Washroom staff need a refillable soap bottle with a built-in foam pump for an existing wall dispenser. They top it up in place from a can of thin foaming soap. A user pushes the dispenser's bar, which lifts the pump, and one shot of foam falls into the hand. The bottle must not drip between uses, must prime itself after running dry, and must come apart for rinsing. Only the right refill may seat.

The dispenser is fixed. Its receiver has two level tracks for rails 4.8 mm wide, 6 mm high and 38 mm long, 61.6 mm over their outer faces. Its key enters from the back, in a slot 2 mm wide and 14 mm long against the inside of the left rail. The push bar lifts a flange 32 mm across and 3 mm thick, whose underside rests 36.7 mm below the rails' mid-plane; the outlet passes through a 16 mm hole in the bar. The housing's contour also sets notches and lugs in the bottle's flanks and a flat low on its front.

| Need | Target or limit |
|---|---|
| Yearly volume | 100,000 |
| Room, wide × deep × high | 130 × 92 × 255 mm |
| Soap held | at least 0.9 L |
| Mass when full | at most 1.3 kg |
| Clear filling opening | at least 28 mm |
| Pump stroke | 12 to 16 mm, a firm stop at each end |
| Soap per stroke | 0.5 to 0.9 mL |
| Air to soap, by volume | 8:1 to 12:1 |
| Force at the flange, full stroke | at most 35 N |
| Hard push at the flange | 60 N without damage |
| Return | unaided to rest, wet |
| Torque on the filling lid | 1 N m, without loosening the pump |
| Soap that the pump can't reach | at most 3% |
| Soap and surroundings | 1 to 50 mPa s; indoors, 5 to 40 °C |

## Design

**Where the pump and the filling opening go**

The bar lifts, and the foam has to fall, so I hang the pump under the bottle with its outlet pointing down. A pump on top would need a foam line round the bottle, and foam left in that line would collapse between uses.

One neck could serve both for the pump and for filling, but staff would then pull out a wet pump at every refill and remake its seal. I use two necks, both with the common 38-400 thread, bored to 32.4 mm. That clears the 28 mm asked for, and it sets the room for the pump: everything above the lower rim must pass that bore.

The load cases are few. The full bottle weighs about 11.5 N. A hard push puts 60 N upward through the pump into the receiver. Turning the lid puts 1 N m on the bottle.

**Two cylinders on one stem**

Air and soap need separate pistons to keep their ratio. Side by side, at the smallest dose and the longest stroke allowed, the bores would be about 6.3 and 17.8 mm; with walls they would fit the neck. But their drag would act off the stem's axis and tilt it. I put the soap cylinder above the air cylinder on one axis.

With a 14 mm stroke, the 8.5 mm soap bore sweeps π × 4.25² × 14 = 0.79 mL. The air bore is 29 mm where its lip rests and narrows slightly upward; less the soap piston's area, it sweeps 8.4 mL. The ratio is 10.5:1.

The air piston's crown is the stop at both ends. At rest it lies on the stem's guide; 14 mm higher it meets the cylinder's roof.

Soap runs down the hollow rod of the soap piston and past a silicone cone into the mixer. Air comes down round the outside and enters through four grooves, across the soap. The froth then passes a 100 mesh and a 200 mesh, 13 mm apart. The full bottle stands about 190 mm above the cone, a head of 1.9 kPa. The cone should open at about 15 kPa, so it holds that head. A silicone umbrella at the top of the soap cylinder is the inlet valve; its rim is preloaded, so a dry pump can draw air and prime.

**Getting the plunger back down**

I could give the air cylinder its own inlet valve. Instead air returns through the nozzle, which sucks back the last foam and saves a valve. The price is suction through two wet meshes, which I estimate at 2.4 kPa; on 604 mm² that is 1.5 N more for the spring.

The spring sits outside the soap, round the stem, between the drive flange and the retainer. It is stainless 304 wire of 1.3 mm, 27 mm outside, with two active coils. Its rate is 70,000 × 1.3⁴ / (8 × 25.7³ × 2) = 0.74 N/mm. Fitted at 27 mm from a free length of 40, it gives 9.6 N at rest and 19.9 N at full stroke. I estimate drag and suction at rest at 6.1 N, or 8.6 N with both lips at the tight end of their tolerance. A spring that is 10% weak then has next to nothing to spare. A stiffer one would push the bar force toward its limit, so this stays open: before release the spring must become softer but longer, with more coils, to press harder at rest and less hard at full stroke.

The stem is 19 mm and its guide, 12.5 mm long, is 19.2 mm at the top, next to the lip. The 0.1 mm of radial play there is less than the air lip's 0.18 mm squeeze, so at rest, at nominal sizes, the guide takes side loads before the lip leaves its bore. At worst tolerance the play is 0.19 mm and the squeeze 0.09 mm, so these tolerances must be more than halved. Further up the stroke a tilt of the stem moves the lip more, so the seal under a crooked push is to be tested.

**A thread that can't be timed, rails that must be square**

The simplest mount would put the rails on the nut that holds the pump. But 0.1 mm of scatter in the gasket turns a 4.23 mm pitch thread by 8.5°, and the rails would miss their tracks. So the pump cap is a union nut that turns inside a separate key collar, snapped into its waist. Tightened to 2 N m, it squeezes the neck gasket from 1.5 to 1.2 mm, and 0.9 mm is left for retightening.

A fork at the back of the collar straddles a tongue on the bottle. It squares the rails to the bottle and takes the lid's torque to them past the pump's thread. At 1 N m, some 25 mm from the axis, that is 40 N.

**Materials and processes**

At 100,000 a year every moulded piece earns its own tool. The reservoir is extrusion blow-moulded in natural HDPE, 1.2 mm thick, so the level shows. Its parison fits inside the necks, which keeps pinch welds off threads and rims; the necks are then trimmed and bored. The mould parts through necks and lugs, with 1° of draft on the sides.

Fill cap, pump cap, collar, retainer, pump body, plunger, mixer, mesh sleeve and intake shroud are injection-moulded PP, which takes snaps well and stands up to soap. The two pistons are LDPE, soft enough for moulded lips. The air bore keeps its draft, because its lip can follow; the soap bore is reamed parallel. Both valves are compression-moulded silicone. Gasket (EPDM) and cap liner (PE foam) are die-cut and the spring is coiled. The meshes are bought, in PP so that they weld to their sleeve.

**Building it**

The meshes are welded to their sleeve and pressed into the plunger. The mixer with its outlet valve follows, then the soap piston. Spring and retainer slide over the stem, and the air piston snaps in while a jig holds the spring down. The air piston traps them all.

The inlet valve and shroud go onto the pump body, which is laid in the pump cap with the gasket over it. The reservoir is screwed in, and the collar snaps on from below while a mandrel through the fill neck backs the pump. With oiled lips, the plunger group goes in and the retainer snaps home. The lined fill cap comes last. For rinsing, the retainer is the grip by which the whole pump unscrews.

**Check against the brief**

- Room: met, 115 × 82 × 229 mm.
- Soap held: about 1.06 L, an estimate; to be confirmed by filling.
- Mass when full: about 1.17 kg, with 110 g estimated for the empty unit; to be weighed.
- Filling opening: met, 32.4 mm.
- Stroke: met, 14 mm, stopped at both ends by the air piston.
- Soap per stroke: met as swept volume, 0.79 mL; the delivered dose is to be tested.
- Air to soap: met as swept volume, 10.5:1; the delivered ratio is to be tested.
- Force at the flange: about 31 N estimated, of which 19.9 is spring. Tight lips and a spring 10% strong add 4.5 N, which breaks the 35 N limit; the new spring must allow for that, then be tested.
- Hard push of 60 N: to be tested. By calculation, the flange sees 4.4 MPa at its root, the stem's end presses on the LDPE crown at 1.9 MPa, and the bridge to the collar's left rail sees 6 MPa. The air cylinder's roof sees more, about 12 MPa against some 30 for PP. Among the places not covered by these sums are the pump cap's snap bead, which passes the push to the collar with an overlap of only 0.4 mm, and the collar's ring, which is only 3.8 mm wide at the front and relies on the pump cap's waist to keep it flat. Both must be worked out before release.
- Return when wet: open until the spring is changed, then to be tested; this is the thinnest margin in the design.
- Lid torque: the fork's prongs see under 9 MPa; the hollow tongue's hold is to be tested.
- Soap out of reach: about 14 mL, or 1.3%, lies in the throat and the lobes beside it; an estimate to be tested.
- Receiver and bar: met, with rails, key slot and flange at the sizes given; the nozzle is 14 mm at most, in a 16 mm hole. The key stops a refill without the slot. The contour's notches, lugs and flat are drawn, but the brief gives no sizes for them; their fit must be checked against the housing.
- Dripping, priming, and the soap and temperature ranges: to be tested.
- Yearly volume: not shown yet; the processes suit 100,000 a year, but cycle times and cavities have to be worked out.

design.py (build123d, millimetres) builds the pieces and their assembly, and ends with product, the parts list, where each made piece names the folder of its shop programs. Its other words: bodies: what moves as one, the first standing still; joins: how the copies of a body hold; joints: a tree, each at 0 in the pose drawn; holds_by: the pair that keeps a setting, or hand, or load; flexible: thin and springy; stops: copies that meet at the end of a range; springs: their two ends; order: each copy with the way it comes from, and how far; show: about six seconds of the product at work; stands: false if it is held, hung or bolted down; mounted: what a wall, door or bench holds; comes_out: pulls right out; part_of: the larger machine; limbs: a latch, tab or flap that bends as part of its piece; yearly: how many are made in a year; spec: the ratings, loads, sizes and flows of such a product; lead: screwed in along its way; tolerances: datums, sizes and fits that matter, by piece.

FILE: design.py
"""Refillable foam soap reservoir with an inverted pump, for a wall dispenser."""
from math import radians, tan

from build123d import *


# _Z is a height above the nozzle's tip, _H a height within a piece. Fits are on the radius.
# Seals, lips, valve rims and press fits are drawn as made, into what they press on.
WALL, THIN_WALL, STOUT_WALL, DRAFT, ROOT_R = 1.2, 1, 1.5, 0.01, 0.3
PLAY, RUN, PRESS, STRETCH = 0.2, 0.1, 0.05, 0.1  # loose, running, pressed, and pressed in silicone
GRIP_L, GRIP_TAPER, LEAD_IN, BEAD, BEAD_L = 2.8, 0.03, 0.4, 0.3, 2
END_PLAY = 0.3  # where the lengths of several pieces add up
SECTORS = 4  # windows of each kind, lugs, pads and ports round the axis

STROKE, AIR_R, SOAP_R = 14, 14.5, 4.25  # the air bore's radius where its lip rests

# Both necks: SPI 38-400 finish
PITCH, THREAD_R, NECK_R, NUT_R, NUT_CREST_R = 4.23, 18.6, 17.4, 18.8, 17.9
CREST_W, FLANK, THREAD_START, THREAD_TURN, TURNS = 0.7, tan(radians(30)), 2.1, 225, 1.25
NUT_SHIFT = CREST_W + (THREAD_R - NUT_CREST_R) * FLANK + 0.02  # the loaded flanks bear on each other

# Plunger and spring
TIP_R, TIP_L, NOZZLE_R, NOZZLE_L, SWELL_H = 4.7, 6.5, 7, 17.5, 13
FLANGE_R, FLANGE_T, FLANGE_EDGE_R, STEM_R = 16, 3, 1, 9.5
MOUTH_R, CATCH_R, SEAT_R, SEAM_FLAT = 8.45, 8.3, 7.9, 0.08
SPRING_D, WIRE, COILS, SPRING_TURN = 27, 1.3, 2, 80
SPRING_L, SPRING_FREE = 27, 40  # the preload returns both lips and draws air back through the wet meshes
SPRING_Z = NOZZLE_L + FLANGE_T

# Retainer
RETAINER_Z, RETAINER_H, RETAINER_R = 40.5, 11.2, 23.2
LEG_R, FLOOR_R, FLOOR_H, STEP_H, LEDGE_H = 20.9, 18.5, 2.2, 4.5, 7
LEDGE_R, HOOK_R, POCKET_R, HUB_R = 19.5, 18.85, 14.2, 15.3
GUIDE_L = 12.5
WIDE_ANGLE, NARROW_ANGLE, NARROW_TURN = 48, 14, 27
WIDE_TURN = NARROW_TURN + 180 / SECTORS
PISTON_Z = RETAINER_Z + GUIDE_L

# Pump cap, and the key collar in which it turns
PUMP_CAP_Z, PUMP_CAP_R = RETAINER_Z + STEP_H, 20.8
WAIST_R, SKIRT_R, BARB, TAKE_UP = 20.1, 18.75, 0.5, 0.9  # the cap can be tightened by TAKE_UP more
COLLAR_Z, PLATE_T, PLATE_DEPTH, PLATE_CORNER_R = 54.2, 2.6, 48, 12
RAIL_X, RAIL_W, RAIL_T, RAIL_L, RAIL_R = 28.4, 4.8, 6, 38, 2
KEYWAY_W, KEY_RIB_W, KEY_RIB_T, KEYWAY_FRONT, KEYWAY_BACK = 2, 1.6, 4.6, 8, 14
FORK_W, FORK_H, NOTCH_H = 38, 13, 6.8

# Pump body, gasket, inlet valve and shroud
BODY_Z, BODY_R, RIM_R, PILOT_R, PILOT_L, SOAP_L = 48.8, 15.6, 17.8, 16.4, 3, 18.5
GASKET_R, GASKET_BORE_R, GASKET_T, GASKET_FITTED = 18.2, 15.2, 1.5, 1.2  # stretched over the body; 2 N m on the cap squeeze it
UMBRELLA_R, UMBRELLA_H, UMBRELLA_SET, UMBRELLA_FOLD = 3.5, 1.3, 0.3, 30
STALK_R, BULB_R, TAIL_L, INLET_X, INLET_R = 0.9, 1.4, 8, 2.2, 0.55
SHROUD_R, SHROUD_H, SHROUD_RIBS, SHROUD_RIB_ANGLE, SHROUD_CATCH_H = 6.8, 30, 3, 8, 1.3
INTAKE_H, INTAKE_ANGLE = 0.8, 80
TUBE_R = SOAP_R + WALL + 0.05

# Pistons and foaming stack
LIP_T, LIP_EDGE, LIP_BEVEL = 0.8, 0.3, 1.5  # the thinnest wall that fills, bevelled to soften it
AIR_SQUEEZE, SOAP_SQUEEZE = 0.18, 0.08  # strain: air lip 1.2% at rest and 2.2% at full stroke, soap lip 1.8% all the way
AIR_LIP_H, AIR_ROOT_R, SOAP_LIP_L, SOAP_ROOT_R, HEADROOM = 0.6, 14.1, 4, 3.7, 1.2
ROD_BORE_R, BELL_R, BELL_H, DISC_T = 1.15, 3.5, 7.2, 1.5
MESH_Z, MESH_T, SLEEVE_R, SLEEVE_L, BAND_R, BAND_H = 15, 0.2, 5.5, 13, 6.5, 6.5
COARSE_PITCH, FINE_PITCH = 1.5, 1  # the weaves are 100 and 200 mesh
INSERT_R, INSERT_H, DECK_H, GROOVE_H, PAD_ANGLE, PORT_R = 7.7, 4.7, 2.7, 0.8, 60, 0.8
BOSS_R, BOSS_H = 1.1, 9.5
VALVE_RISE, VALVE_H, CONE_R, CONE_H, FLAP_T = 5.3, 5, 1.8, 2.4, 0.6
VALVE_SQUEEZE, VALVE_FOLD = 0.18, 20
INSERT_Z = MESH_Z + SLEEVE_L + 2 * MESH_T
VALVE_Z, BELL_Z = INSERT_Z + VALVE_RISE, INSERT_Z + DECK_H + GROOVE_H
SPIGOT_L = PISTON_Z - BELL_Z - BELL_H - DISC_T - END_PLAY
CATCH_H = 2 - SPIGOT_L
ROOF_H = PISTON_Z + WALL + STROKE - BODY_Z
DECK_TOP, SOAP_H = ROOF_H + STOUT_WALL, ROOF_H + SOAP_L
CORED_R, REAMED_H = SOAP_R - 0.25, SOAP_H - 0.5  # a core needs draft, so the soap bore is reamed parallel
ROD_L = BODY_Z + SOAP_H - HEADROOM - STROKE - BELL_Z

# Reservoir, 1 L, from the rim of its lower neck. Corners are (across or deep, high, radius).
BOTTLE_Z, BOTTLE_H = BODY_Z + STOUT_WALL + GASKET_FITTED, 174.5
SIDE = [(31, 16.5, 30), (54.5, 21, 8), (57.5, 36, 7), (46, 40, 5), (45.5, 53.5, 10), (57, 72.5, 10),
        (57, 85, 5.5), (45.5, 88, 5), (45, 119, 5), (55, 121.5, 5.5), (50, 162.5, 12)]
CROWN = [(50, 8.5), (50, 175.5), (-20, 175.5), (-42, 157.5, 14), (-46, 108.5, 600), (-48.5, 28.5, 18), (-14, 8.5)]
RECESS = [(-41, 10.5), (-41, 87.5, 8), (-55, 108.5), (-55, 10.5)]
LUGS = [[(44, 127.5, 3), (57.5, 138.5, 3), (56.5, 153, 3), (42, 158, 3)],
        [(37, 85.5, 3), (50, 96.5, 3), (50.5, 113.5, 3), (37, 118.5, 3)]]
CROWN_AXIS, RECESS_AXIS, EDGE_R, RECESS_R, LUG_R, BLEND_R = 62, 320, 4, 10, 2.5, 1
BLANK_DEPTH, BACK, LUG_W = 110, 36, 14
LOBE_X, LOBE_H, LOBE_R, LOBE_BLEND_R = 42.5, 21, 11, 3
RING_H, RING_R, RING_T, THROAT_R = 10.5, 25.8, 2.4, 24.5
TONGUE_W, TONGUE_L = 20, 29  # behind the throat, in the collar's fork
PUMP_CAP_H = BOTTLE_Z + RING_H - TAKE_UP - PUMP_CAP_Z

# Fill cap
CAP_R, CAP_RIM_R, CAP_H, CAP_RIBS, RIB_DEPTH, CAP_OFF = 20.4, 20.7, 12.5, 100, 0.15, 900
LINER_R, LINER_T, LINER_FITTED, VENT_R = 18.7, 1.5, 1, 0.5
LINER_Z = BOTTLE_Z + BOTTLE_H + LINER_FITTED - LINER_T
CAP_Z = LINER_Z + LINER_T + STOUT_WALL - CAP_H


def profile(corners, plane=Plane.XZ, inset=0):
    """A closed sketch through corners (u, v); a third number rounds that corner."""
    with BuildSketch(plane) as sketch:
        Polygon(*[corner[:2] for corner in corners], align=None)
        for u, v, *radius in corners:
            if radius:
                fillet(sketch.vertices().sort_by_distance((u, v))[0], *radius)
        if inset:
            offset(amount=-inset)
    return sketch.sketch


def sectors(corners, angle, turn=0, taper=1, count=SECTORS):
    """A pattern of ring sectors whose sides lean in toward the top by taper."""
    with BuildPart() as one:
        revolve(profile(corners), revolution_arc=angle)
        sides = one.faces().filter_by(GeomType.PLANE).filter_by(Axis.Z, reverse=True)
        draft(sides, Plane.XY.offset(corners[0][1]), taper)
    with BuildPart() as part, PolarLocations(0, count, turn - angle / 2):
        add(one.part)
    return part.part


def thread(root, crest, height):
    """A right-hand 38-400 thread that rises from this height; its foot is sunk into the wall."""
    foot = root + (root - crest) / 3
    half = CREST_W / 2 + abs(crest - foot) * FLANK
    with BuildPart() as part:
        sweep(profile([(foot, -half), (crest, -CREST_W / 2, 0.4), (crest, CREST_W / 2, 0.4), (foot, half)]),
              Edge.make_helix(PITCH, PITCH * TURNS, crest), is_frenet=True)
    return Location((0, 0, height), THREAD_TURN) * part.part


def ring(outer, inner, height):
    with BuildPart() as part:
        with BuildSketch():
            Circle(outer)
            Circle(inner, mode=Mode.SUBTRACT)
        extrude(amount=height)
    return part.part


def creases(part):
    """The edges at which two faces meet at an angle."""
    normals = {}
    for face in part.faces():
        for edge in face.edges():
            normals.setdefault(edge, []).append(face.normal_at(edge @ 0.5))
    return ShapeList(edge for edge, n in normals.items() if n[0].get_angle(n[-1]) > 5)


def slab(outline, half, inset):
    """An outline drawn out to both sides of the bottle's parting, with draft."""
    with BuildPart() as part:
        extrude(profile(outline, inset=inset), half)
        draft(part.faces().filter_by(Plane.XZ, reverse=True), Plane.XZ, 1)
        mirror(about=Plane.XZ)
    return part.part


def lug_pair(outline, inset):
    with BuildPart() as part:
        add(slab(outline, LUG_W / 2 - inset, inset))
        fillet(creases(part), LUG_R - inset)
        mirror(about=Plane.YZ)
    return part.part


def tongue(inset):
    """A hollow bulge behind the throat, by which the key collar holds the bottle square"""
    floor = SIDE[0][1]
    with BuildPart() as part:
        with Locations((0, TONGUE_L - inset, RING_H + inset)):
            Box(TONGUE_W - 2 * inset, TONGUE_W, TONGUE_W, align=(Align.CENTER, Align.MAX, Align.MIN))
        draft(part.faces().filter_by(Axis.X), Plane.ZX.offset(THROAT_R), 1)
        fillet(part.edges(), LUG_R - inset)
        add(slab([(-TONGUE_W, floor), (TONGUE_W, floor), (0, BOTTLE_H / 2)], BACK - EDGE_R - BLEND_R, inset))  # the floor round it
        fillet(part.edges(Select.NEW), BLEND_R + inset)
        split(bisect_by=Plane.ZX)
    return part.part


def bottle_form(inset):
    """The reservoir as a solid, shrunk all round by inset."""
    neck, throat, crown = NECK_R - inset, THROAT_R - inset, Axis((0, CROWN_AXIS, 0), (0, 0, 1))
    with BuildPart() as part:
        add(slab(SIDE + [(-x, z, r) for x, z, r in SIDE[::-1]], BLANK_DEPTH / 2, inset))
        split(bisect_by=Plane.XZ.offset(inset - BACK))  # flat back
        revolve(profile(CROWN, Plane.YZ, inset).rotate(crown, 180), crown, mode=Mode.INTERSECT)  # crowned front
        fillet(creases(part), EDGE_R - inset)
        revolve(profile(RECESS, Plane.YZ, -inset), Axis((0, 0, RECESS_AXIS), (0, 1, 0)), mode=Mode.SUBTRACT)
        fillet(creases(part), RECESS_R - inset)
        with Locations((LOBE_X, 0, LOBE_H), (-LOBE_X, 0, LOBE_H)):
            Sphere(LOBE_R - inset, rotation=(90, 0, 90))
        fillet(creases(part), LOBE_BLEND_R + inset)
        add([lug_pair(outline, inset) for outline in LUGS])
        revolve(profile([(0, 0), (neck, 0), (neck, RING_H + inset, 0.5 + inset), (throat, RING_H + inset, 1.4 - inset),
                         (throat, BOTTLE_H / 2), (neck, BOTTLE_H / 2), (neck, BOTTLE_H), (0, BOTTLE_H)], Plane.YZ))  # both necks
        fillet(creases(part).filter_by_position(Axis.Z, RING_H, BOTTLE_H - 1), BLEND_R + inset)
        add(tongue(inset))
    return part.part


def bottle_outside():
    """The form with its neck ring and threads."""
    with BuildPart() as part:
        add(bottle_form(0))
        revolve(profile([(NUT_R, RING_H), (RING_R, RING_H, 1), (RING_R, RING_H + RING_T, 1), (NUT_R, RING_H + RING_T)]))
        add(thread(NECK_R, THREAD_R, THREAD_START))
        add(thread(NECK_R, THREAD_R, BOTTLE_H - THREAD_START - PITCH * TURNS))
    return part.part


def make_reservoir():
    with BuildPart() as part:
        add(bottle_outside())
        add(bottle_form(WALL), mode=Mode.SUBTRACT)
    return part.part


def make_fill_cap():
    roof = CAP_H - STOUT_WALL
    bead = roof - LINER_T
    with BuildPart() as part:
        with BuildSketch():  # grip ribs
            Polygon(*[Vector(CAP_R - k % 2 * RIB_DEPTH, 0).rotate(Axis.Z, k * 180 / CAP_RIBS)
                      for k in range(2 * CAP_RIBS)], align=None)
        extrude(amount=CAP_H, taper=1)
        revolve(profile([(0, 0), (CAP_R + 1, 0), (CAP_R - 0.2, CAP_H, 1.2), (0, CAP_H)]), mode=Mode.INTERSECT)
        revolve(profile([(0, 0), (CAP_RIM_R, 0), (CAP_RIM_R - 0.05, 1), (CAP_R - 0.3, 2.5), (0, 2.5)]))
        revolve(profile([(0, 0), (NUT_R + 0.1, 0), (NUT_R, bead - 0.9),
                         (NUT_R - 0.5, bead - 0.3), (NUT_R, bead), (LINER_R, roof), (0, roof)]), mode=Mode.SUBTRACT)
        add(thread(NUT_R, NUT_CREST_R, roof - LINER_FITTED - THREAD_START - PITCH * TURNS - NUT_SHIFT))
        Hole(VENT_R)  # an open pinhole above the soap: air replaces each dose
    return part.part


def make_cap_liner():
    return ring(LINER_R, 2 * VENT_R, LINER_T)


def make_neck_gasket():
    return ring(GASKET_R, GASKET_BORE_R, GASKET_T)


def make_return_spring():
    """The room that the coil takes"""
    return ring(SPRING_D / 2, SPRING_D / 2 - WIRE, SPRING_L)


def make_pump_cap():
    """A union nut: it draws the pump body and the gasket against the neck's rim, and unscrews for cleaning."""
    shoulder, catch, sleeve = BODY_Z - PUMP_CAP_Z, LEDGE_H - STEP_H - PLAY, COLLAR_Z + PLATE_T / 2 - PUMP_CAP_Z
    ledge, waist, hole = shoulder + STOUT_WALL - RUN, sleeve - PLATE_T - PLAY, PILOT_R + RUN
    with BuildPart() as part:
        revolve(profile([
            (NECK_R + 0.1, 0), (SKIRT_R, 0), (SKIRT_R + BARB, catch - 1), (SKIRT_R + BARB, catch),  # bead for the retainer
            (SKIRT_R, catch), (SKIRT_R, catch + 0.8), (WAIST_R - 0.1, waist - 2.5),
            (WAIST_R + BARB, waist - 0.5), (WAIST_R + BARB, waist), (WAIST_R, waist),  # bead for the key collar
            (WAIST_R, sleeve), (PUMP_CAP_R, sleeve), (PUMP_CAP_R, PUMP_CAP_H),  # sleeve
            (NUT_R + 0.1, PUMP_CAP_H), (NUT_R - 0.1, ledge, ROOT_R), (RIM_R + PLAY, ledge),  # bed of the gasket
            (RIM_R + RUN, shoulder + 0.7), (NECK_R, shoulder), (hole, shoulder),  # shoulder
            (hole + 0.1, shoulder - STOUT_WALL), (NECK_R, shoulder - STOUT_WALL - 0.8)]))
        add(thread(NUT_R, NUT_CREST_R, BOTTLE_Z - PUMP_CAP_Z + THREAD_START + NUT_SHIFT))
        add(sectors([(FLOOR_R, 0), (WAIST_R, 0), (WAIST_R + 0.3, catch), (FLOOR_R, catch)],
                    NARROW_ANGLE - 1, NARROW_TURN, -1))  # lugs in the narrow windows: the retainer is the cap's grip
    return part.part


def make_key_collar():
    keyway, notch = (RAIL_W + KEYWAY_W) / 2 - RAIL_X, TONGUE_W / 2 + PLAY
    prong = [(notch, NOTCH_H, LUG_R), (notch + 0.05, FORK_H, 0.8), (FORK_W / 2 - 0.3, FORK_H, 3), (FORK_W / 2, 0)]
    with BuildPart() as rail:
        Box(RAIL_W, RAIL_L, RAIL_T)
        fillet(rail.edges(), RAIL_R)
    with BuildPart() as fork:  # leads the fill cap's torque from the bottle to the rails, past the pump's thread
        extrude(profile(prong + [(-x, *rest) for x, *rest in prong[::-1]], Plane.XZ.offset(-PLATE_DEPTH / 2)), PLATE_T, dir=(0, 1, 0))
        draft(fork.faces().filter_by(Plane.XZ), Plane.XY, 1)
    with BuildPart() as part:
        with BuildSketch():
            RectangleRounded(2 * RAIL_X - RAIL_W - 2 * KEYWAY_W, PLATE_DEPTH, PLATE_CORNER_R)
            RectangleRounded(FORK_W + 2, PLATE_DEPTH / 2 + PLATE_T + 1, STOUT_WALL, align=(Align.CENTER, Align.MIN))  # under the fork
        extrude(amount=PLATE_T / 2, both=True)
        fillet(creases(part), LEAD_IN)
        Box(2 * RAIL_X, RAIL_L - RAIL_W, PLATE_T)
        add(fork.part)
        with Locations((RAIL_X, 0), (-RAIL_X, 0)):
            add(rail.part)
        with BuildSketch(Plane.XY.offset(RAIL_T / 2)), Locations((RAIL_X, 0), (-RAIL_X, 0)):
            SlotOverall(RAIL_L - 2 * RAIL_W, RAIL_W - 2 * STOUT_WALL, rotation=90)
        extrude(amount=STOUT_WALL - RAIL_T, taper=1, mode=Mode.SUBTRACT)  # the rails are cored
        with BuildSketch(Plane.YZ.offset(keyway + KEYWAY_W / 2)):  # key rib
            RectangleRounded(RAIL_L - RAIL_R, KEY_RIB_T, KEY_RIB_W)
        extrude(amount=KEY_RIB_W)
        with Locations((keyway - WALL / 2, (KEYWAY_FRONT - KEYWAY_BACK) / 2, -PLATE_T / 2)):  # bridge between the keyways
            Box(KEYWAY_W + WALL, RAIL_L - KEYWAY_FRONT - KEYWAY_BACK, KEY_RIB_T - PLATE_T)
        for end, length in ((-1, KEYWAY_FRONT), (1, KEYWAY_BACK)):  # the receiver's key enters the back one
            with Locations((keyway, end * RAIL_L / 2)):
                Box(KEYWAY_W, 2 * length, RAIL_T, mode=Mode.SUBTRACT)
        Hole(WAIST_R + RUN)
    return part.part


def wide_windows(corners):
    return sectors(corners, WIDE_ANGLE, WIDE_TURN)


def narrow_windows():
    return sectors([(HOOK_R, STEP_H), (LEG_R - 0.15, STEP_H), (LEG_R, LEDGE_H), (LEG_R + 0.1, RETAINER_H),
                    (HOOK_R, RETAINER_H)], NARROW_ANGLE, NARROW_TURN, -1)


def make_retainer():
    seat, guide = SPRING_Z + SPRING_L - RETAINER_Z, STEM_R + RUN
    rim, ledge, step, sill = RETAINER_R - STOUT_WALL, LEDGE_H + STOUT_WALL, FLOOR_R - 1.6, FLOOR_R - 0.4
    with BuildPart() as part:
        revolve(profile([
            (guide + WALL, seat + STOUT_WALL, ROOT_R), (guide + WALL - 0.1, GUIDE_L, ROOT_R), (guide, GUIDE_L),  # stem guide
            (guide + DRAFT * GUIDE_L, 0, ROOT_R), (guide + STOUT_WALL, 0), (guide + STOUT_WALL + 0.1, seat, ROOT_R),
            (POCKET_R - 0.1, seat, ROOT_R), (POCKET_R, 0),  # spring pocket
            (FLOOR_R, 0), (LEG_R - 0.3, 1.5), (LEG_R - 0.15, STEP_H), (LEG_R, LEDGE_H),  # legs
            (RETAINER_R - 0.1, LEDGE_H, 0.5), (RETAINER_R, RETAINER_H), (rim + 0.1, RETAINER_H), (rim, ledge, ROOT_R),  # ring
            (LEDGE_R, ledge), (LEDGE_R - 0.1, STEP_H), (step + 0.1, STEP_H), (step, FLOOR_H, ROOT_R),  # seat for the pump cap
            (HUB_R + 0.1, FLOOR_H, ROOT_R), (HUB_R + GRIP_TAPER, seat - 2), (HUB_R, seat + 0.5),  # hub, in the pump body
            (HUB_R - LEAD_IN, seat + STOUT_WALL, 0.6)]))
        add(wide_windows([(RETAINER_R, LEDGE_H), (sill - 0.1, LEDGE_H), (sill, FLOOR_H), (FLOOR_R, FLOOR_H),
                          (FLOOR_R - 0.1, 0), (RETAINER_R, 0)]), mode=Mode.SUBTRACT)
        add(sectors([(HOOK_R, LEDGE_H), (LEG_R, LEDGE_H), (LEDGE_R + 0.1, ledge), (HOOK_R, LEDGE_H + 0.4)],
                    WIDE_ANGLE - 2, WIDE_TURN))  # hooks
        add(narrow_windows(), mode=Mode.SUBTRACT)
        with PolarLocations(SPRING_D / 2 - 1, SECTORS):  # vents for the room behind the air piston
            Hole(PORT_R)
    return part.part


def snap_bead(r, catch, depth):
    """A ring bead, or its groove, from the 45 degree catch up over the lead-in; a negative depth points inward."""
    return [(r, catch), (r + depth, catch + abs(depth)), (r + depth, catch + 2 * abs(depth)), (r, catch + BEAD_L)]


def lip(root_r, root, r, top):
    """A flared lip that seals with its edge, from its root outside to its root inside, on a floor of THIN_WALL."""
    flare, inside = (r - root_r) / (top - root), r - LIP_T
    return [(root_r, root, 0.6), (r, top), (r - LIP_EDGE, top), (inside - flare * LIP_BEVEL, top - LIP_BEVEL),
            (inside - flare * (top - root - THIN_WALL), root + THIN_WALL, ROOT_R)]

def make_plunger():
    disc, insert = PISTON_Z - SPIGOT_L, INSERT_Z + INSERT_H
    with BuildPart() as part:
        revolve(profile([
            (TIP_R - WALL, 0), (TIP_R, 0, 0.4), (TIP_R + 0.2, TIP_L, 8), (NOZZLE_R - 0.4, SWELL_H, 12),  # nozzle
            (NOZZLE_R, NOZZLE_L, 0.4), (FLANGE_R, NOZZLE_L, FLANGE_EDGE_R), (FLANGE_R, SPRING_Z, FLANGE_EDGE_R),  # drive flange
            (STEM_R, SPRING_Z, 0.5), (STEM_R, PISTON_Z, ROOT_R),  # parallel stem
            (MOUTH_R + 0.2, PISTON_Z), (MOUTH_R, PISTON_Z - LEAD_IN), (MOUTH_R - GRIP_TAPER, PISTON_Z - GRIP_L),  # seat of the air piston
            *snap_bead(CATCH_R, PISTON_Z + CATCH_H, -BEAD)[::-1], (CATCH_R - 0.05, disc + 0.8),
            (SEAT_R, disc), (SEAT_R - GRIP_TAPER, disc - GRIP_L),  # seat of the soap piston
            (INSERT_R, insert), (INSERT_R - GRIP_TAPER, insert - GRIP_L),  # seat of the mixing insert
            (INSERT_R - 0.25, SPRING_Z, ROOT_R), (SLEEVE_R + 0.2, SPRING_Z - 1, 0.6),
            (SLEEVE_R, MESH_Z + GRIP_L), (SLEEVE_R, MESH_Z), (SLEEVE_R - 0.7, MESH_Z),  # seat of the mesh sleeve
            (SLEEVE_R - 0.8, SWELL_H - 2), (TIP_R - 1, TIP_L)]))
        with Locations((0, 0, SPRING_Z + FLANGE_T)), PolarLocations(STEM_R - SEAM_FLAT, 2):  # the seams clear the guide
            Box(WALL, STEM_R, PISTON_Z, align=(Align.MIN, Align.CENTER, Align.MIN), mode=Mode.SUBTRACT)
    return part.part


def make_air_piston():
    """A hat over the stem's guide. Its crown is the stop at both ends of the stroke;
    air leaves and returns by its spigot."""
    plug, bore, skirt = MOUTH_R + PRESS, CATCH_R - WALL, STEM_R + RUN + WALL + END_PLAY
    brim = SPRING_Z + SPRING_L + STOUT_WALL + END_PLAY - PISTON_Z
    with BuildPart() as part:
        revolve(profile([
            (bore, WALL, 0.6), (bore - 0.2, -SPIGOT_L), (SEAT_R - 0.1, -SPIGOT_L), (CATCH_R, CATCH_H - LEAD_IN),  # spigot
            *snap_bead(CATCH_R, CATCH_H, -BEAD), (CATCH_R + 0.1, -GRIP_L - LEAD_IN), (plug - GRIP_TAPER, -GRIP_L), (plug, 0),
            (skirt - 0.05, 0, ROOT_R), (skirt, brim), *lip(AIR_ROOT_R, brim, AIR_R + AIR_SQUEEZE, AIR_LIP_H),
            (skirt + THIN_WALL, brim + THIN_WALL, ROOT_R), (skirt + THIN_WALL - 0.1, WALL, 1)]))
    return part.part


def make_soap_piston():
    """One piece from the lip to the outlet valve. The slender rod lets the lip follow its bore; its passage is so narrow
    that soap drives the air out ahead of it."""
    rod, disc, top, cup = ROD_BORE_R + WALL, SEAT_R + PRESS, BELL_H + DISC_T, ROD_L - SOAP_LIP_L
    with BuildPart() as part:
        revolve(profile([
            (ROD_BORE_R, BELL_H + 0.2), (CONE_R + 0.4, BELL_H, 0.5), (CONE_R + 1.1, BELL_H - CONE_H),  # bell over the outlet valve
            (BELL_R, GRIP_L), (BELL_R, 0.8), (BELL_R + 0.3, 0), (BELL_R + 1.1, 0), (BELL_R + WALL, BELL_H, ROOT_R),
            (disc - THIN_WALL, BELL_H), (disc - THIN_WALL + 0.1, top - GRIP_L), (disc - 0.2, top - GRIP_L),
            (disc - GRIP_TAPER, top - GRIP_L + LEAD_IN), (disc, top), (rod, top, 1),  # disc, with its rim in the stem
            (rod, cup - 2, 1), *lip(SOAP_ROOT_R, cup - THIN_WALL, SOAP_R + SOAP_SQUEEZE, ROD_L), (ROD_BORE_R + LIP_T, cup, ROOT_R),
            (ROD_BORE_R + LIP_T - 0.05, ROD_L - 1), (ROD_BORE_R, ROD_L - 1),  # the passage starts at the top, where air gathers
            (ROD_BORE_R - 0.15, (ROD_L + BELL_H) / 2)]))
        with PolarLocations((BELL_R + WALL + disc - THIN_WALL) / 2, SECTORS, 180 / SECTORS):  # air ports
            Hole(PORT_R)
    return part.part


def make_pump_body():
    pilot = HUB_R - PRESS
    air = [(AIR_R - DRAFT * (BODY_Z + h - PISTON_Z - AIR_LIP_H), h, ROOT_R) for h in (ROOF_H, STOUT_WALL)]
    with BuildPart() as part:
        revolve(profile([
            (pilot + GRIP_TAPER, -PILOT_L, ROOT_R), (PILOT_R - 0.1, -PILOT_L, ROOT_R), (PILOT_R, 0),  # centres the stem's guide
            (NECK_R - 0.1, 0), (RIM_R - 0.05, STOUT_WALL - 0.7), (RIM_R, STOUT_WALL), (BODY_R, STOUT_WALL),  # flange
            (BODY_R - DRAFT * ROOF_H, DECK_TOP, 1.3), (TUBE_R, DECK_TOP),
            *snap_bead(TUBE_R, DECK_TOP + SHROUD_CATCH_H, BEAD),  # bead for the shroud
            (TUBE_R - 0.25, SOAP_H + WALL, 0.6), (STALK_R, SOAP_H + WALL), (STALK_R, SOAP_H),  # seat of the inlet valve
            (CORED_R, SOAP_H), (CORED_R, REAMED_H), (SOAP_R, REAMED_H), (SOAP_R, DECK_TOP),  # soap bore
            (SOAP_R + 2 * LEAD_IN, ROOF_H), *air, (pilot, 0)]))  # air bore
        with PolarLocations(INLET_X, SECTORS):  # inlet ports
            Hole(INLET_R)
    return part.part


def make_inlet_valve():
    """An umbrella under the inlet ports. It stays shut to about 7 kPa, so the dry pump draws air and primes itself."""
    with BuildPart() as part:
        revolve(profile([
            (0, -UMBRELLA_H), (BULB_R, -UMBRELLA_H, 2), (UMBRELLA_R, UMBRELLA_SET - FLAP_T), (UMBRELLA_R, UMBRELLA_SET),
            (UMBRELLA_R - LIP_EDGE, UMBRELLA_SET), (BULB_R, -FLAP_T), (BULB_R, 0), (STALK_R + STRETCH, 0),  # canopy, shoulder
            (STALK_R + STRETCH, WALL), (BULB_R, WALL + 0.1), (BULB_R, WALL + 0.6),  # bulb
            (STALK_R - PLAY, WALL + 2), (STALK_R - LEAD_IN, TAIL_L), (0, TAIL_L)]))  # tail, to pull the bulb through
    return part.part


def intakes():
    """The notches in the shroud's rim, between its ribs."""
    return sectors([(TUBE_R, 0), (SHROUD_R + 3, 0), (SHROUD_R + 2.5, INTAKE_H), (TUBE_R, INTAKE_H)],
                   INTAKE_ANGLE, 180 / SHROUD_RIBS, 5, SHROUD_RIBS)


def make_intake_shroud():
    """Leads soap from the level of the bottle's floor up to the inlet ports."""
    top, ceiling = SHROUD_R - DRAFT * SHROUD_H, SHROUD_H - THIN_WALL
    with BuildPart() as part:
        revolve(profile([(SHROUD_R, 0), (SHROUD_R + THIN_WALL, 0), (top + THIN_WALL, SHROUD_H, 3),
                         (0, SHROUD_H), (0, ceiling), (top, ceiling, 3 - THIN_WALL)]))
        add(intakes(), mode=Mode.SUBTRACT)
        add(sectors([(TUBE_R + LEAD_IN, 0), (SHROUD_R + 0.5, 0), (top + 0.1, ceiling - 0.2), (TUBE_R - DRAFT * ceiling, ceiling + 0.2),
                     *snap_bead(TUBE_R, SHROUD_CATCH_H, BEAD)[::-1], (TUBE_R, 2 * LEAD_IN)],
                    SHROUD_RIB_ANGLE, taper=-0.6, count=SHROUD_RIBS))  # ribs, notched for the bead; the wall is their spring
    return part.part


def make_mixing_insert():
    under, plug, pad = DECK_H - WALL, INSERT_R + PRESS, DECK_H + GROOVE_H
    with BuildPart() as part:
        revolve(profile([
            (0, under), (SLEEVE_R - WALL, under), (SLEEVE_R - WALL, 0), (SLEEVE_R, 0), (SLEEVE_R, under),  # foot
            (plug - LEAD_IN, under), (plug - GRIP_TAPER, INSERT_H - GRIP_L), (plug, INSERT_H),  # air trough
            (INSERT_R - 1, INSERT_H), (INSERT_R - WALL, DECK_H, ROOT_R),
            (BOSS_R + 0.1, DECK_H), (BOSS_R, BOSS_H - GRIP_L), (BOSS_R, BOSS_H, LEAD_IN), (0, BOSS_H)]))  # plain boss for the valve
        add(sectors([(BELL_R, DECK_H), (BELL_R + WALL, DECK_H), (BELL_R + WALL, pad), (BELL_R, pad)],
                    PAD_ANGLE))  # pads on which the soap piston stands, with the air grooves between them
        with PolarLocations((BOSS_R + BELL_R) / 2, SECTORS):  # foam ports
            Hole(PORT_R)
    return part.part


def make_outlet_valve():
    """A cone whose rim leaves its bore at about 15 kPa; the full bottle's head is 2 kPa."""
    rim, socket, floor = BELL_R + VALVE_SQUEEZE, BOSS_R - STRETCH, BOSS_H - VALVE_RISE
    with BuildPart() as part:
        revolve(profile([(0, VALVE_H), (CONE_R, VALVE_H, 0.5), (CONE_R + FLAP_T, CONE_H + 0.2), (rim, 0.2), (rim, 0),
                         (rim - FLAP_T, 0), (CONE_R, CONE_H), (socket, CONE_H), (socket, floor, ROOT_R), (0, floor)]))
    return part.part


def make_mesh_sleeve():
    plug = SLEEVE_R + PRESS
    with BuildPart() as part:
        revolve(profile([
            (SLEEVE_R - WALL, 0), (plug - 0.2, 0), (plug, LEAD_IN), (plug, GRIP_L), (plug + 0.05, BAND_H),
            (BAND_R, BAND_H), (BAND_R, BAND_H + WALL), (plug + 0.3, BAND_H + WALL),  # only the fine end fits the nozzle
            (plug + 0.2, SLEEVE_L), (SLEEVE_R - WALL + 0.2, SLEEVE_L)]))
    return part.part


def mesh(pitch):
    """A woven disc"""
    with BuildPart() as part:
        with BuildSketch():
            Circle(SLEEVE_R - PLAY)
            grid = GridLocations(pitch, pitch, 7, 7)
            with Locations(*[at for at in grid if at.position.length < SLEEVE_R - WALL - pitch / 2]):
                Rectangle(pitch - MESH_T, pitch - MESH_T, mode=Mode.SUBTRACT)
        extrude(amount=MESH_T)
    return part.part


def make_coarse_mesh():
    return mesh(COARSE_PITCH)


def make_fine_mesh():
    return mesh(FINE_PITCH)


if __name__ == "__main__":
    assembly = Compound(children=[
        Location((0, 0, COLLAR_Z)) * make_key_collar(),  # Key collar-1
        Location((0, 0, PUMP_CAP_Z)) * make_pump_cap(),  # Pump cap-1
        Location((0, 0, BOTTLE_Z)) * make_reservoir(),  # Reservoir-1
        Location((0, 0, CAP_Z)) * make_fill_cap(),  # Fill cap-1
        Location((0, 0, LINER_Z)) * make_cap_liner(),  # Cap liner-1
        Location((0, 0, BODY_Z)) * make_pump_body(),  # Pump body-1
        Location((0, 0, BODY_Z + STOUT_WALL)) * make_neck_gasket(),  # Neck gasket-1
        Location((0, 0, BODY_Z + SOAP_H)) * make_inlet_valve(),  # Inlet valve-1
        Location((0, 0, BODY_Z + DECK_TOP)) * make_intake_shroud(),  # Intake shroud-1
        Location((0, 0, RETAINER_Z)) * make_retainer(),  # Retainer-1
        Location((0, 0, SPRING_Z), SPRING_TURN) * make_return_spring(),  # Return spring-1
        Location((0, 0, 0)) * make_plunger(),  # Plunger-1
        Location((0, 0, PISTON_Z)) * make_air_piston(),  # Air piston-1
        Location((0, 0, BELL_Z)) * make_soap_piston(),  # Soap piston-1
        Location((0, 0, INSERT_Z)) * make_mixing_insert(),  # Mixing insert-1
        Location((0, 0, VALVE_Z)) * make_outlet_valve(),  # Outlet valve-1
        Location((0, 0, MESH_Z + MESH_T)) * make_mesh_sleeve(),  # Mesh sleeve-1
        Location((0, 0, INSERT_Z - MESH_T)) * make_coarse_mesh(),  # Coarse mesh-1
        Location((0, 0, MESH_Z)) * make_fine_mesh(),  # Fine mesh-1
    ])

UP, DOWN = [0, 0, 1], [0, 0, -1]
AT_REST = {"inlet left": 0, "inlet right": 0, "outlet left": 0, "outlet right": 0}
FILLING = {**AT_REST, "inlet left": UMBRELLA_FOLD, "inlet right": UMBRELLA_FOLD}
DISPENSING = {**AT_REST, "outlet left": VALVE_FOLD, "outlet right": VALVE_FOLD}
IN_BOTTLE, IN_SOAP_BORE, IN_NOZZLE = [0, 0, BOTTLE_Z + BOTTLE_H / 2], [0, 0, BODY_Z + SOAP_H - 5], [0, 0, 2]
CLOSE_FITS = {  # (radius, height) of each lip, bore, seat and guide
    "Pump body": [(AIR_R, ROOF_H / 2), (SOAP_R, SOAP_H - SOAP_L / 2), (HUB_R - PRESS, -PILOT_L / 2)],
    "Air piston": [(AIR_R + AIR_SQUEEZE, AIR_LIP_H), (MOUTH_R + PRESS, -1)],
    "Soap piston": [(SOAP_R + SOAP_SQUEEZE, ROD_L), (SEAT_R + PRESS, BELL_H + 1), (BELL_R, 2)],
    "Plunger": [(STEM_R, RETAINER_Z), (MOUTH_R, PISTON_Z - 1), (SEAT_R, BELL_Z + BELL_H + 1),
                (INSERT_R, INSERT_Z + INSERT_H - 1), (SLEEVE_R, MESH_Z + 1)],
    "Retainer": [(STEM_R + RUN, GUIDE_L / 2), (HUB_R, LEDGE_H - 1)],
    "Mesh sleeve": [(SLEEVE_R + PRESS, 1)],
    "Mixing insert": [(INSERT_R + PRESS, INSERT_H - 1)],
}

product = {
    "name": "Refillable foam soap reservoir with pump",
    "yearly": 100000,
    "part_of": "wall soap dispenser",
    "stands": False,
    "mounted": ["Key collar-1"],
    "pieces": {
        "Reservoir": {"folder": "reservoir", "material": "HDPE", "finish": "#d3e0dc translucent plastic"},
        "Fill cap": {"folder": "fill_cap", "material": "PP", "finish": "#e0e8e2 translucent plastic"},
        "Cap liner": {"folder": "cap_liner", "material": "foam", "finish": "white plastic"},  # closed-cell PE
        "Key collar": {"folder": "key_collar", "material": "PP", "finish": "#d6aeb2 plastic"},
        "Pump cap": {"folder": "pump_cap", "material": "PP", "finish": "#b99fa2 plastic"},
        "Pump body": {"folder": "pump_body", "material": "PP", "finish": "#d6aeb2 plastic"},
        "Neck gasket": {"folder": "neck_gasket", "material": "rubber EPDM", "finish": "black rubber"},
        "Inlet valve": {"folder": "inlet_valve", "material": "silicone", "finish": "white rubber"},
        "Intake shroud": {"folder": "intake_shroud", "material": "PP", "finish": "#e2d2d0 plastic"},
        "Retainer": {"folder": "retainer", "material": "PP", "finish": "#dcdcc4 plastic"},
        # spring-tempered wire, stress-relieved after coiling
        "Return spring": {"folder": "return_spring", "material": "stainless steel 304", "finish": "stainless steel"},
        "Plunger": {"folder": "plunger", "material": "PP", "finish": "#a3bcb6 translucent plastic"},
        # only the lips of the two pistons, the spigot and the rod flex
        "Air piston": {"folder": "air_piston", "material": "LDPE", "finish": "white plastic", "flexible": True},
        "Soap piston": {"folder": "soap_piston", "material": "LDPE", "finish": "white plastic", "flexible": True},
        "Mixing insert": {"folder": "mixing_insert", "material": "PP", "finish": "white plastic"},
        "Outlet valve": {"folder": "outlet_valve", "material": "silicone", "finish": "white rubber"},
        "Mesh sleeve": {"folder": "mesh_sleeve", "material": "PP", "finish": "white plastic"},
        "Coarse mesh": {"bought": "woven PP filter disc, 100 mesh", "material": "PP", "finish": "white plastic", "grams": 0.01},
        "Fine mesh": {"bought": "woven PP filter disc, 200 mesh", "material": "PP", "finish": "white plastic", "grams": 0.01},
    },
    "bodies": {
        "frame": ["Key collar-1"],
        "plunger": ["Plunger-1", "Air piston-1", "Soap piston-1", "Mixing insert-1", "Outlet valve-1",
                    "Mesh sleeve-1", "Coarse mesh-1", "Fine mesh-1"],
        "cap": ["Fill cap-1", "Cap liner-1"],
    },
    "joins": [  # the reservoir is screwed into the pump cap, and clamps the gasket and the pump body
        ["Key collar-1", "Pump cap-1", "snap"],
        ["Retainer-1", "Pump cap-1", "snap"],
        ["Retainer-1", "Pump body-1", "press"],
        ["Inlet valve-1", "Pump body-1", "snap"],
        ["Intake shroud-1", "Pump body-1", "snap"],
        ["Air piston-1", "Plunger-1", "snap"],  # the bead holds, and a press fit seals
        ["Soap piston-1", "Plunger-1", "press"],  # shut in by the air piston's spigot
        ["Mixing insert-1", "Plunger-1", "press"],  # shut in by the soap piston
        ["Outlet valve-1", "Mixing insert-1", "press"],  # shut in by the soap piston's bell
        ["Mesh sleeve-1", "Plunger-1", "press"],  # shut in by the mixing insert
        ["Coarse mesh-1", "Mesh sleeve-1", "weld"],
        ["Fine mesh-1", "Mesh sleeve-1", "weld"],
        ["Cap liner-1", "Fill cap-1", "snap"],
    ],
    "joints": [
        {"name": "stroke", "type": "slide", "on": "frame", "moves": "plunger", "at": [0, 0, PISTON_Z], "axis": UP,
         "range": [0, STROKE]},
        {"name": "cap", "type": "screw", "on": "frame", "moves": "cap", "at": [0, 0, CAP_Z], "axis": UP,
         "pitch": PITCH, "range": [0, CAP_OFF], "comes_out": True, "holds_by": ["Cap liner-1", "Reservoir-1"]},
    ],
    "limbs": [
        {"name": "inlet left", "of": "Inlet valve-1", "box": [[-4, -2, -2], [-1.6, 2, 1]],
         "at": [-1.6, 0, BODY_Z + SOAP_H - 1], "axis": [0, -1, 0], "range": [0, UMBRELLA_FOLD]},
        {"name": "inlet right", "of": "Inlet valve-1", "box": [[1.6, -2, -2], [4, 2, 1]],
         "at": [1.6, 0, BODY_Z + SOAP_H - 1], "axis": [0, 1, 0], "range": [0, UMBRELLA_FOLD]},
        {"name": "outlet left", "of": "Outlet valve-1", "box": [[-4, -2, 0], [-1.6, 2, CONE_H]],
         "at": [-2, 0, VALVE_Z + CONE_H], "axis": [0, -1, 0], "range": [0, VALVE_FOLD]},
        {"name": "outlet right", "of": "Outlet valve-1", "box": [[1.6, -2, 0], [4, 2, CONE_H]],
         "at": [2, 0, VALVE_Z + CONE_H], "axis": [0, 1, 0], "range": [0, VALVE_FOLD]},
    ],
    "stops": [
        {"joint": "stroke", "at": 0, "between": ["Air piston-1", "Retainer-1"]},
        {"joint": "stroke", "at": STROKE, "between": ["Air piston-1", "Pump body-1"]},
    ],
    "springs": [{"copy": "Return spring-1", "from": ["plunger", [0, 0, SPRING_Z]], "to": ["frame", [0, 0, SPRING_Z + SPRING_L]]}],
    "order": [
        {"group": "screens", "steps": [
            {"put": ["Mesh sleeve-1"]},
            {"put": ["Coarse mesh-1"], "from": UP, "travel": 10},
            {"put": ["Fine mesh-1"], "from": DOWN, "travel": 10}]},
        {"group": "mixer", "steps": [
            {"put": ["Mixing insert-1"]},
            {"put": ["Outlet valve-1"], "from": UP, "travel": 10}]},
        {"group": "plunger", "steps": [
            {"put": ["Plunger-1"]},
            {"put": ["@screens"], "from": UP, "travel": 40},
            {"put": ["@mixer"], "from": UP, "travel": 30},
            {"put": ["Soap piston-1"], "from": UP, "travel": 25},
            {"put": ["Return spring-1"], "from": UP, "travel": 55},
            {"put": ["Retainer-1"], "from": UP, "travel": 35},  # a jig holds it down on the spring until the piston is in
            {"put": ["Air piston-1"], "from": UP, "travel": 35}]},
        {"group": "cylinders", "steps": [
            {"put": ["Pump body-1"]},
            {"put": ["Inlet valve-1"], "from": DOWN, "travel": 55},
            {"put": ["Intake shroud-1"], "from": UP, "travel": 35}]},
        {"group": "closure", "steps": [
            {"put": ["Fill cap-1"]},
            {"put": ["Cap liner-1"], "from": DOWN, "travel": 15}]},
        {"put": ["Pump cap-1"]},
        {"put": ["@cylinders"], "from": UP, "travel": 20},
        {"put": ["Neck gasket-1"], "from": UP, "travel": 55},
        {"put": ["Reservoir-1"], "path": [[0, 0, 2.5 * PITCH], [0, 0, 45]], "lead": PITCH, "at": [0, 0, BOTTLE_Z]},
        {"put": ["Key collar-1"], "from": DOWN, "travel": 25},  # square to the bottle; a mandrel through the fill neck backs the pump
        {"put": ["@plunger"], "from": DOWN, "travel": 35},  # with silicone oil on both lips
        {"put": ["@closure"], "from": UP, "travel": 3 * PITCH, "lead": PITCH, "at": [0, 0, CAP_Z]},
    ],
    "tolerances": {
        **{piece: {"features": [{"at": [0, r, h], "size": [-0.06, 0.06] if r < 9 else [-0.09, 0.09]} for r, h in fits]}
           for piece, fits in CLOSE_FITS.items()},
        "Reservoir": {"features": [*[{"at": [0, NECK_R - WALL, h], "size": [-0.15, 0.15]} for h in (1, BOTTLE_H - 1)],
                                   *[{"at": [0, NECK_R - WALL / 2, h], "place": 0.2} for h in (0, BOTTLE_H)]]},  # bores and rims
    },
    "spec": {
        "size": [115, 82, 229],
        # the hand works through the dispenser's push bar
        "work": [{"drive": "stroke", "by": "hand", "out": "stroke", "travel": STROKE, "newtons": 7}],
        "loads": [{"joint": "stroke", "newtons": 60}, {"on": "Reservoir-1", "newtons": 11, "way": DOWN}],
        "flows": [
            {"of": "soap", "bar": 0.4, "in": IN_BOTTLE, "out": IN_SOAP_BORE, "open": FILLING, "shut": DISPENSING},
            {"of": "soap", "bar": 0.4, "in": IN_SOAP_BORE, "out": IN_NOZZLE, "open": DISPENSING, "shut": FILLING},
            {"of": "air", "bar": 0.1, "in": [AIR_R / 2, 0, PISTON_Z + STROKE], "out": IN_NOZZLE, "open": DISPENSING},
        ],
    },
    "show": [
        *2 * [{"move": {"stroke": 1, **DISPENSING}, "seconds": 0.15},
              {"move": {"stroke": STROKE}, "seconds": 0.75},
              {"move": {"stroke": STROKE - 1, **FILLING}, "seconds": 0.15},
              {"move": {"stroke": 0}, "seconds": 0.75}],
        {"move": AT_REST, "seconds": 0.15},
        {"move": {"cap": CAP_OFF}, "seconds": 1.3},
        {"move": {"cap": 0}, "seconds": 1.3},
    ],
}
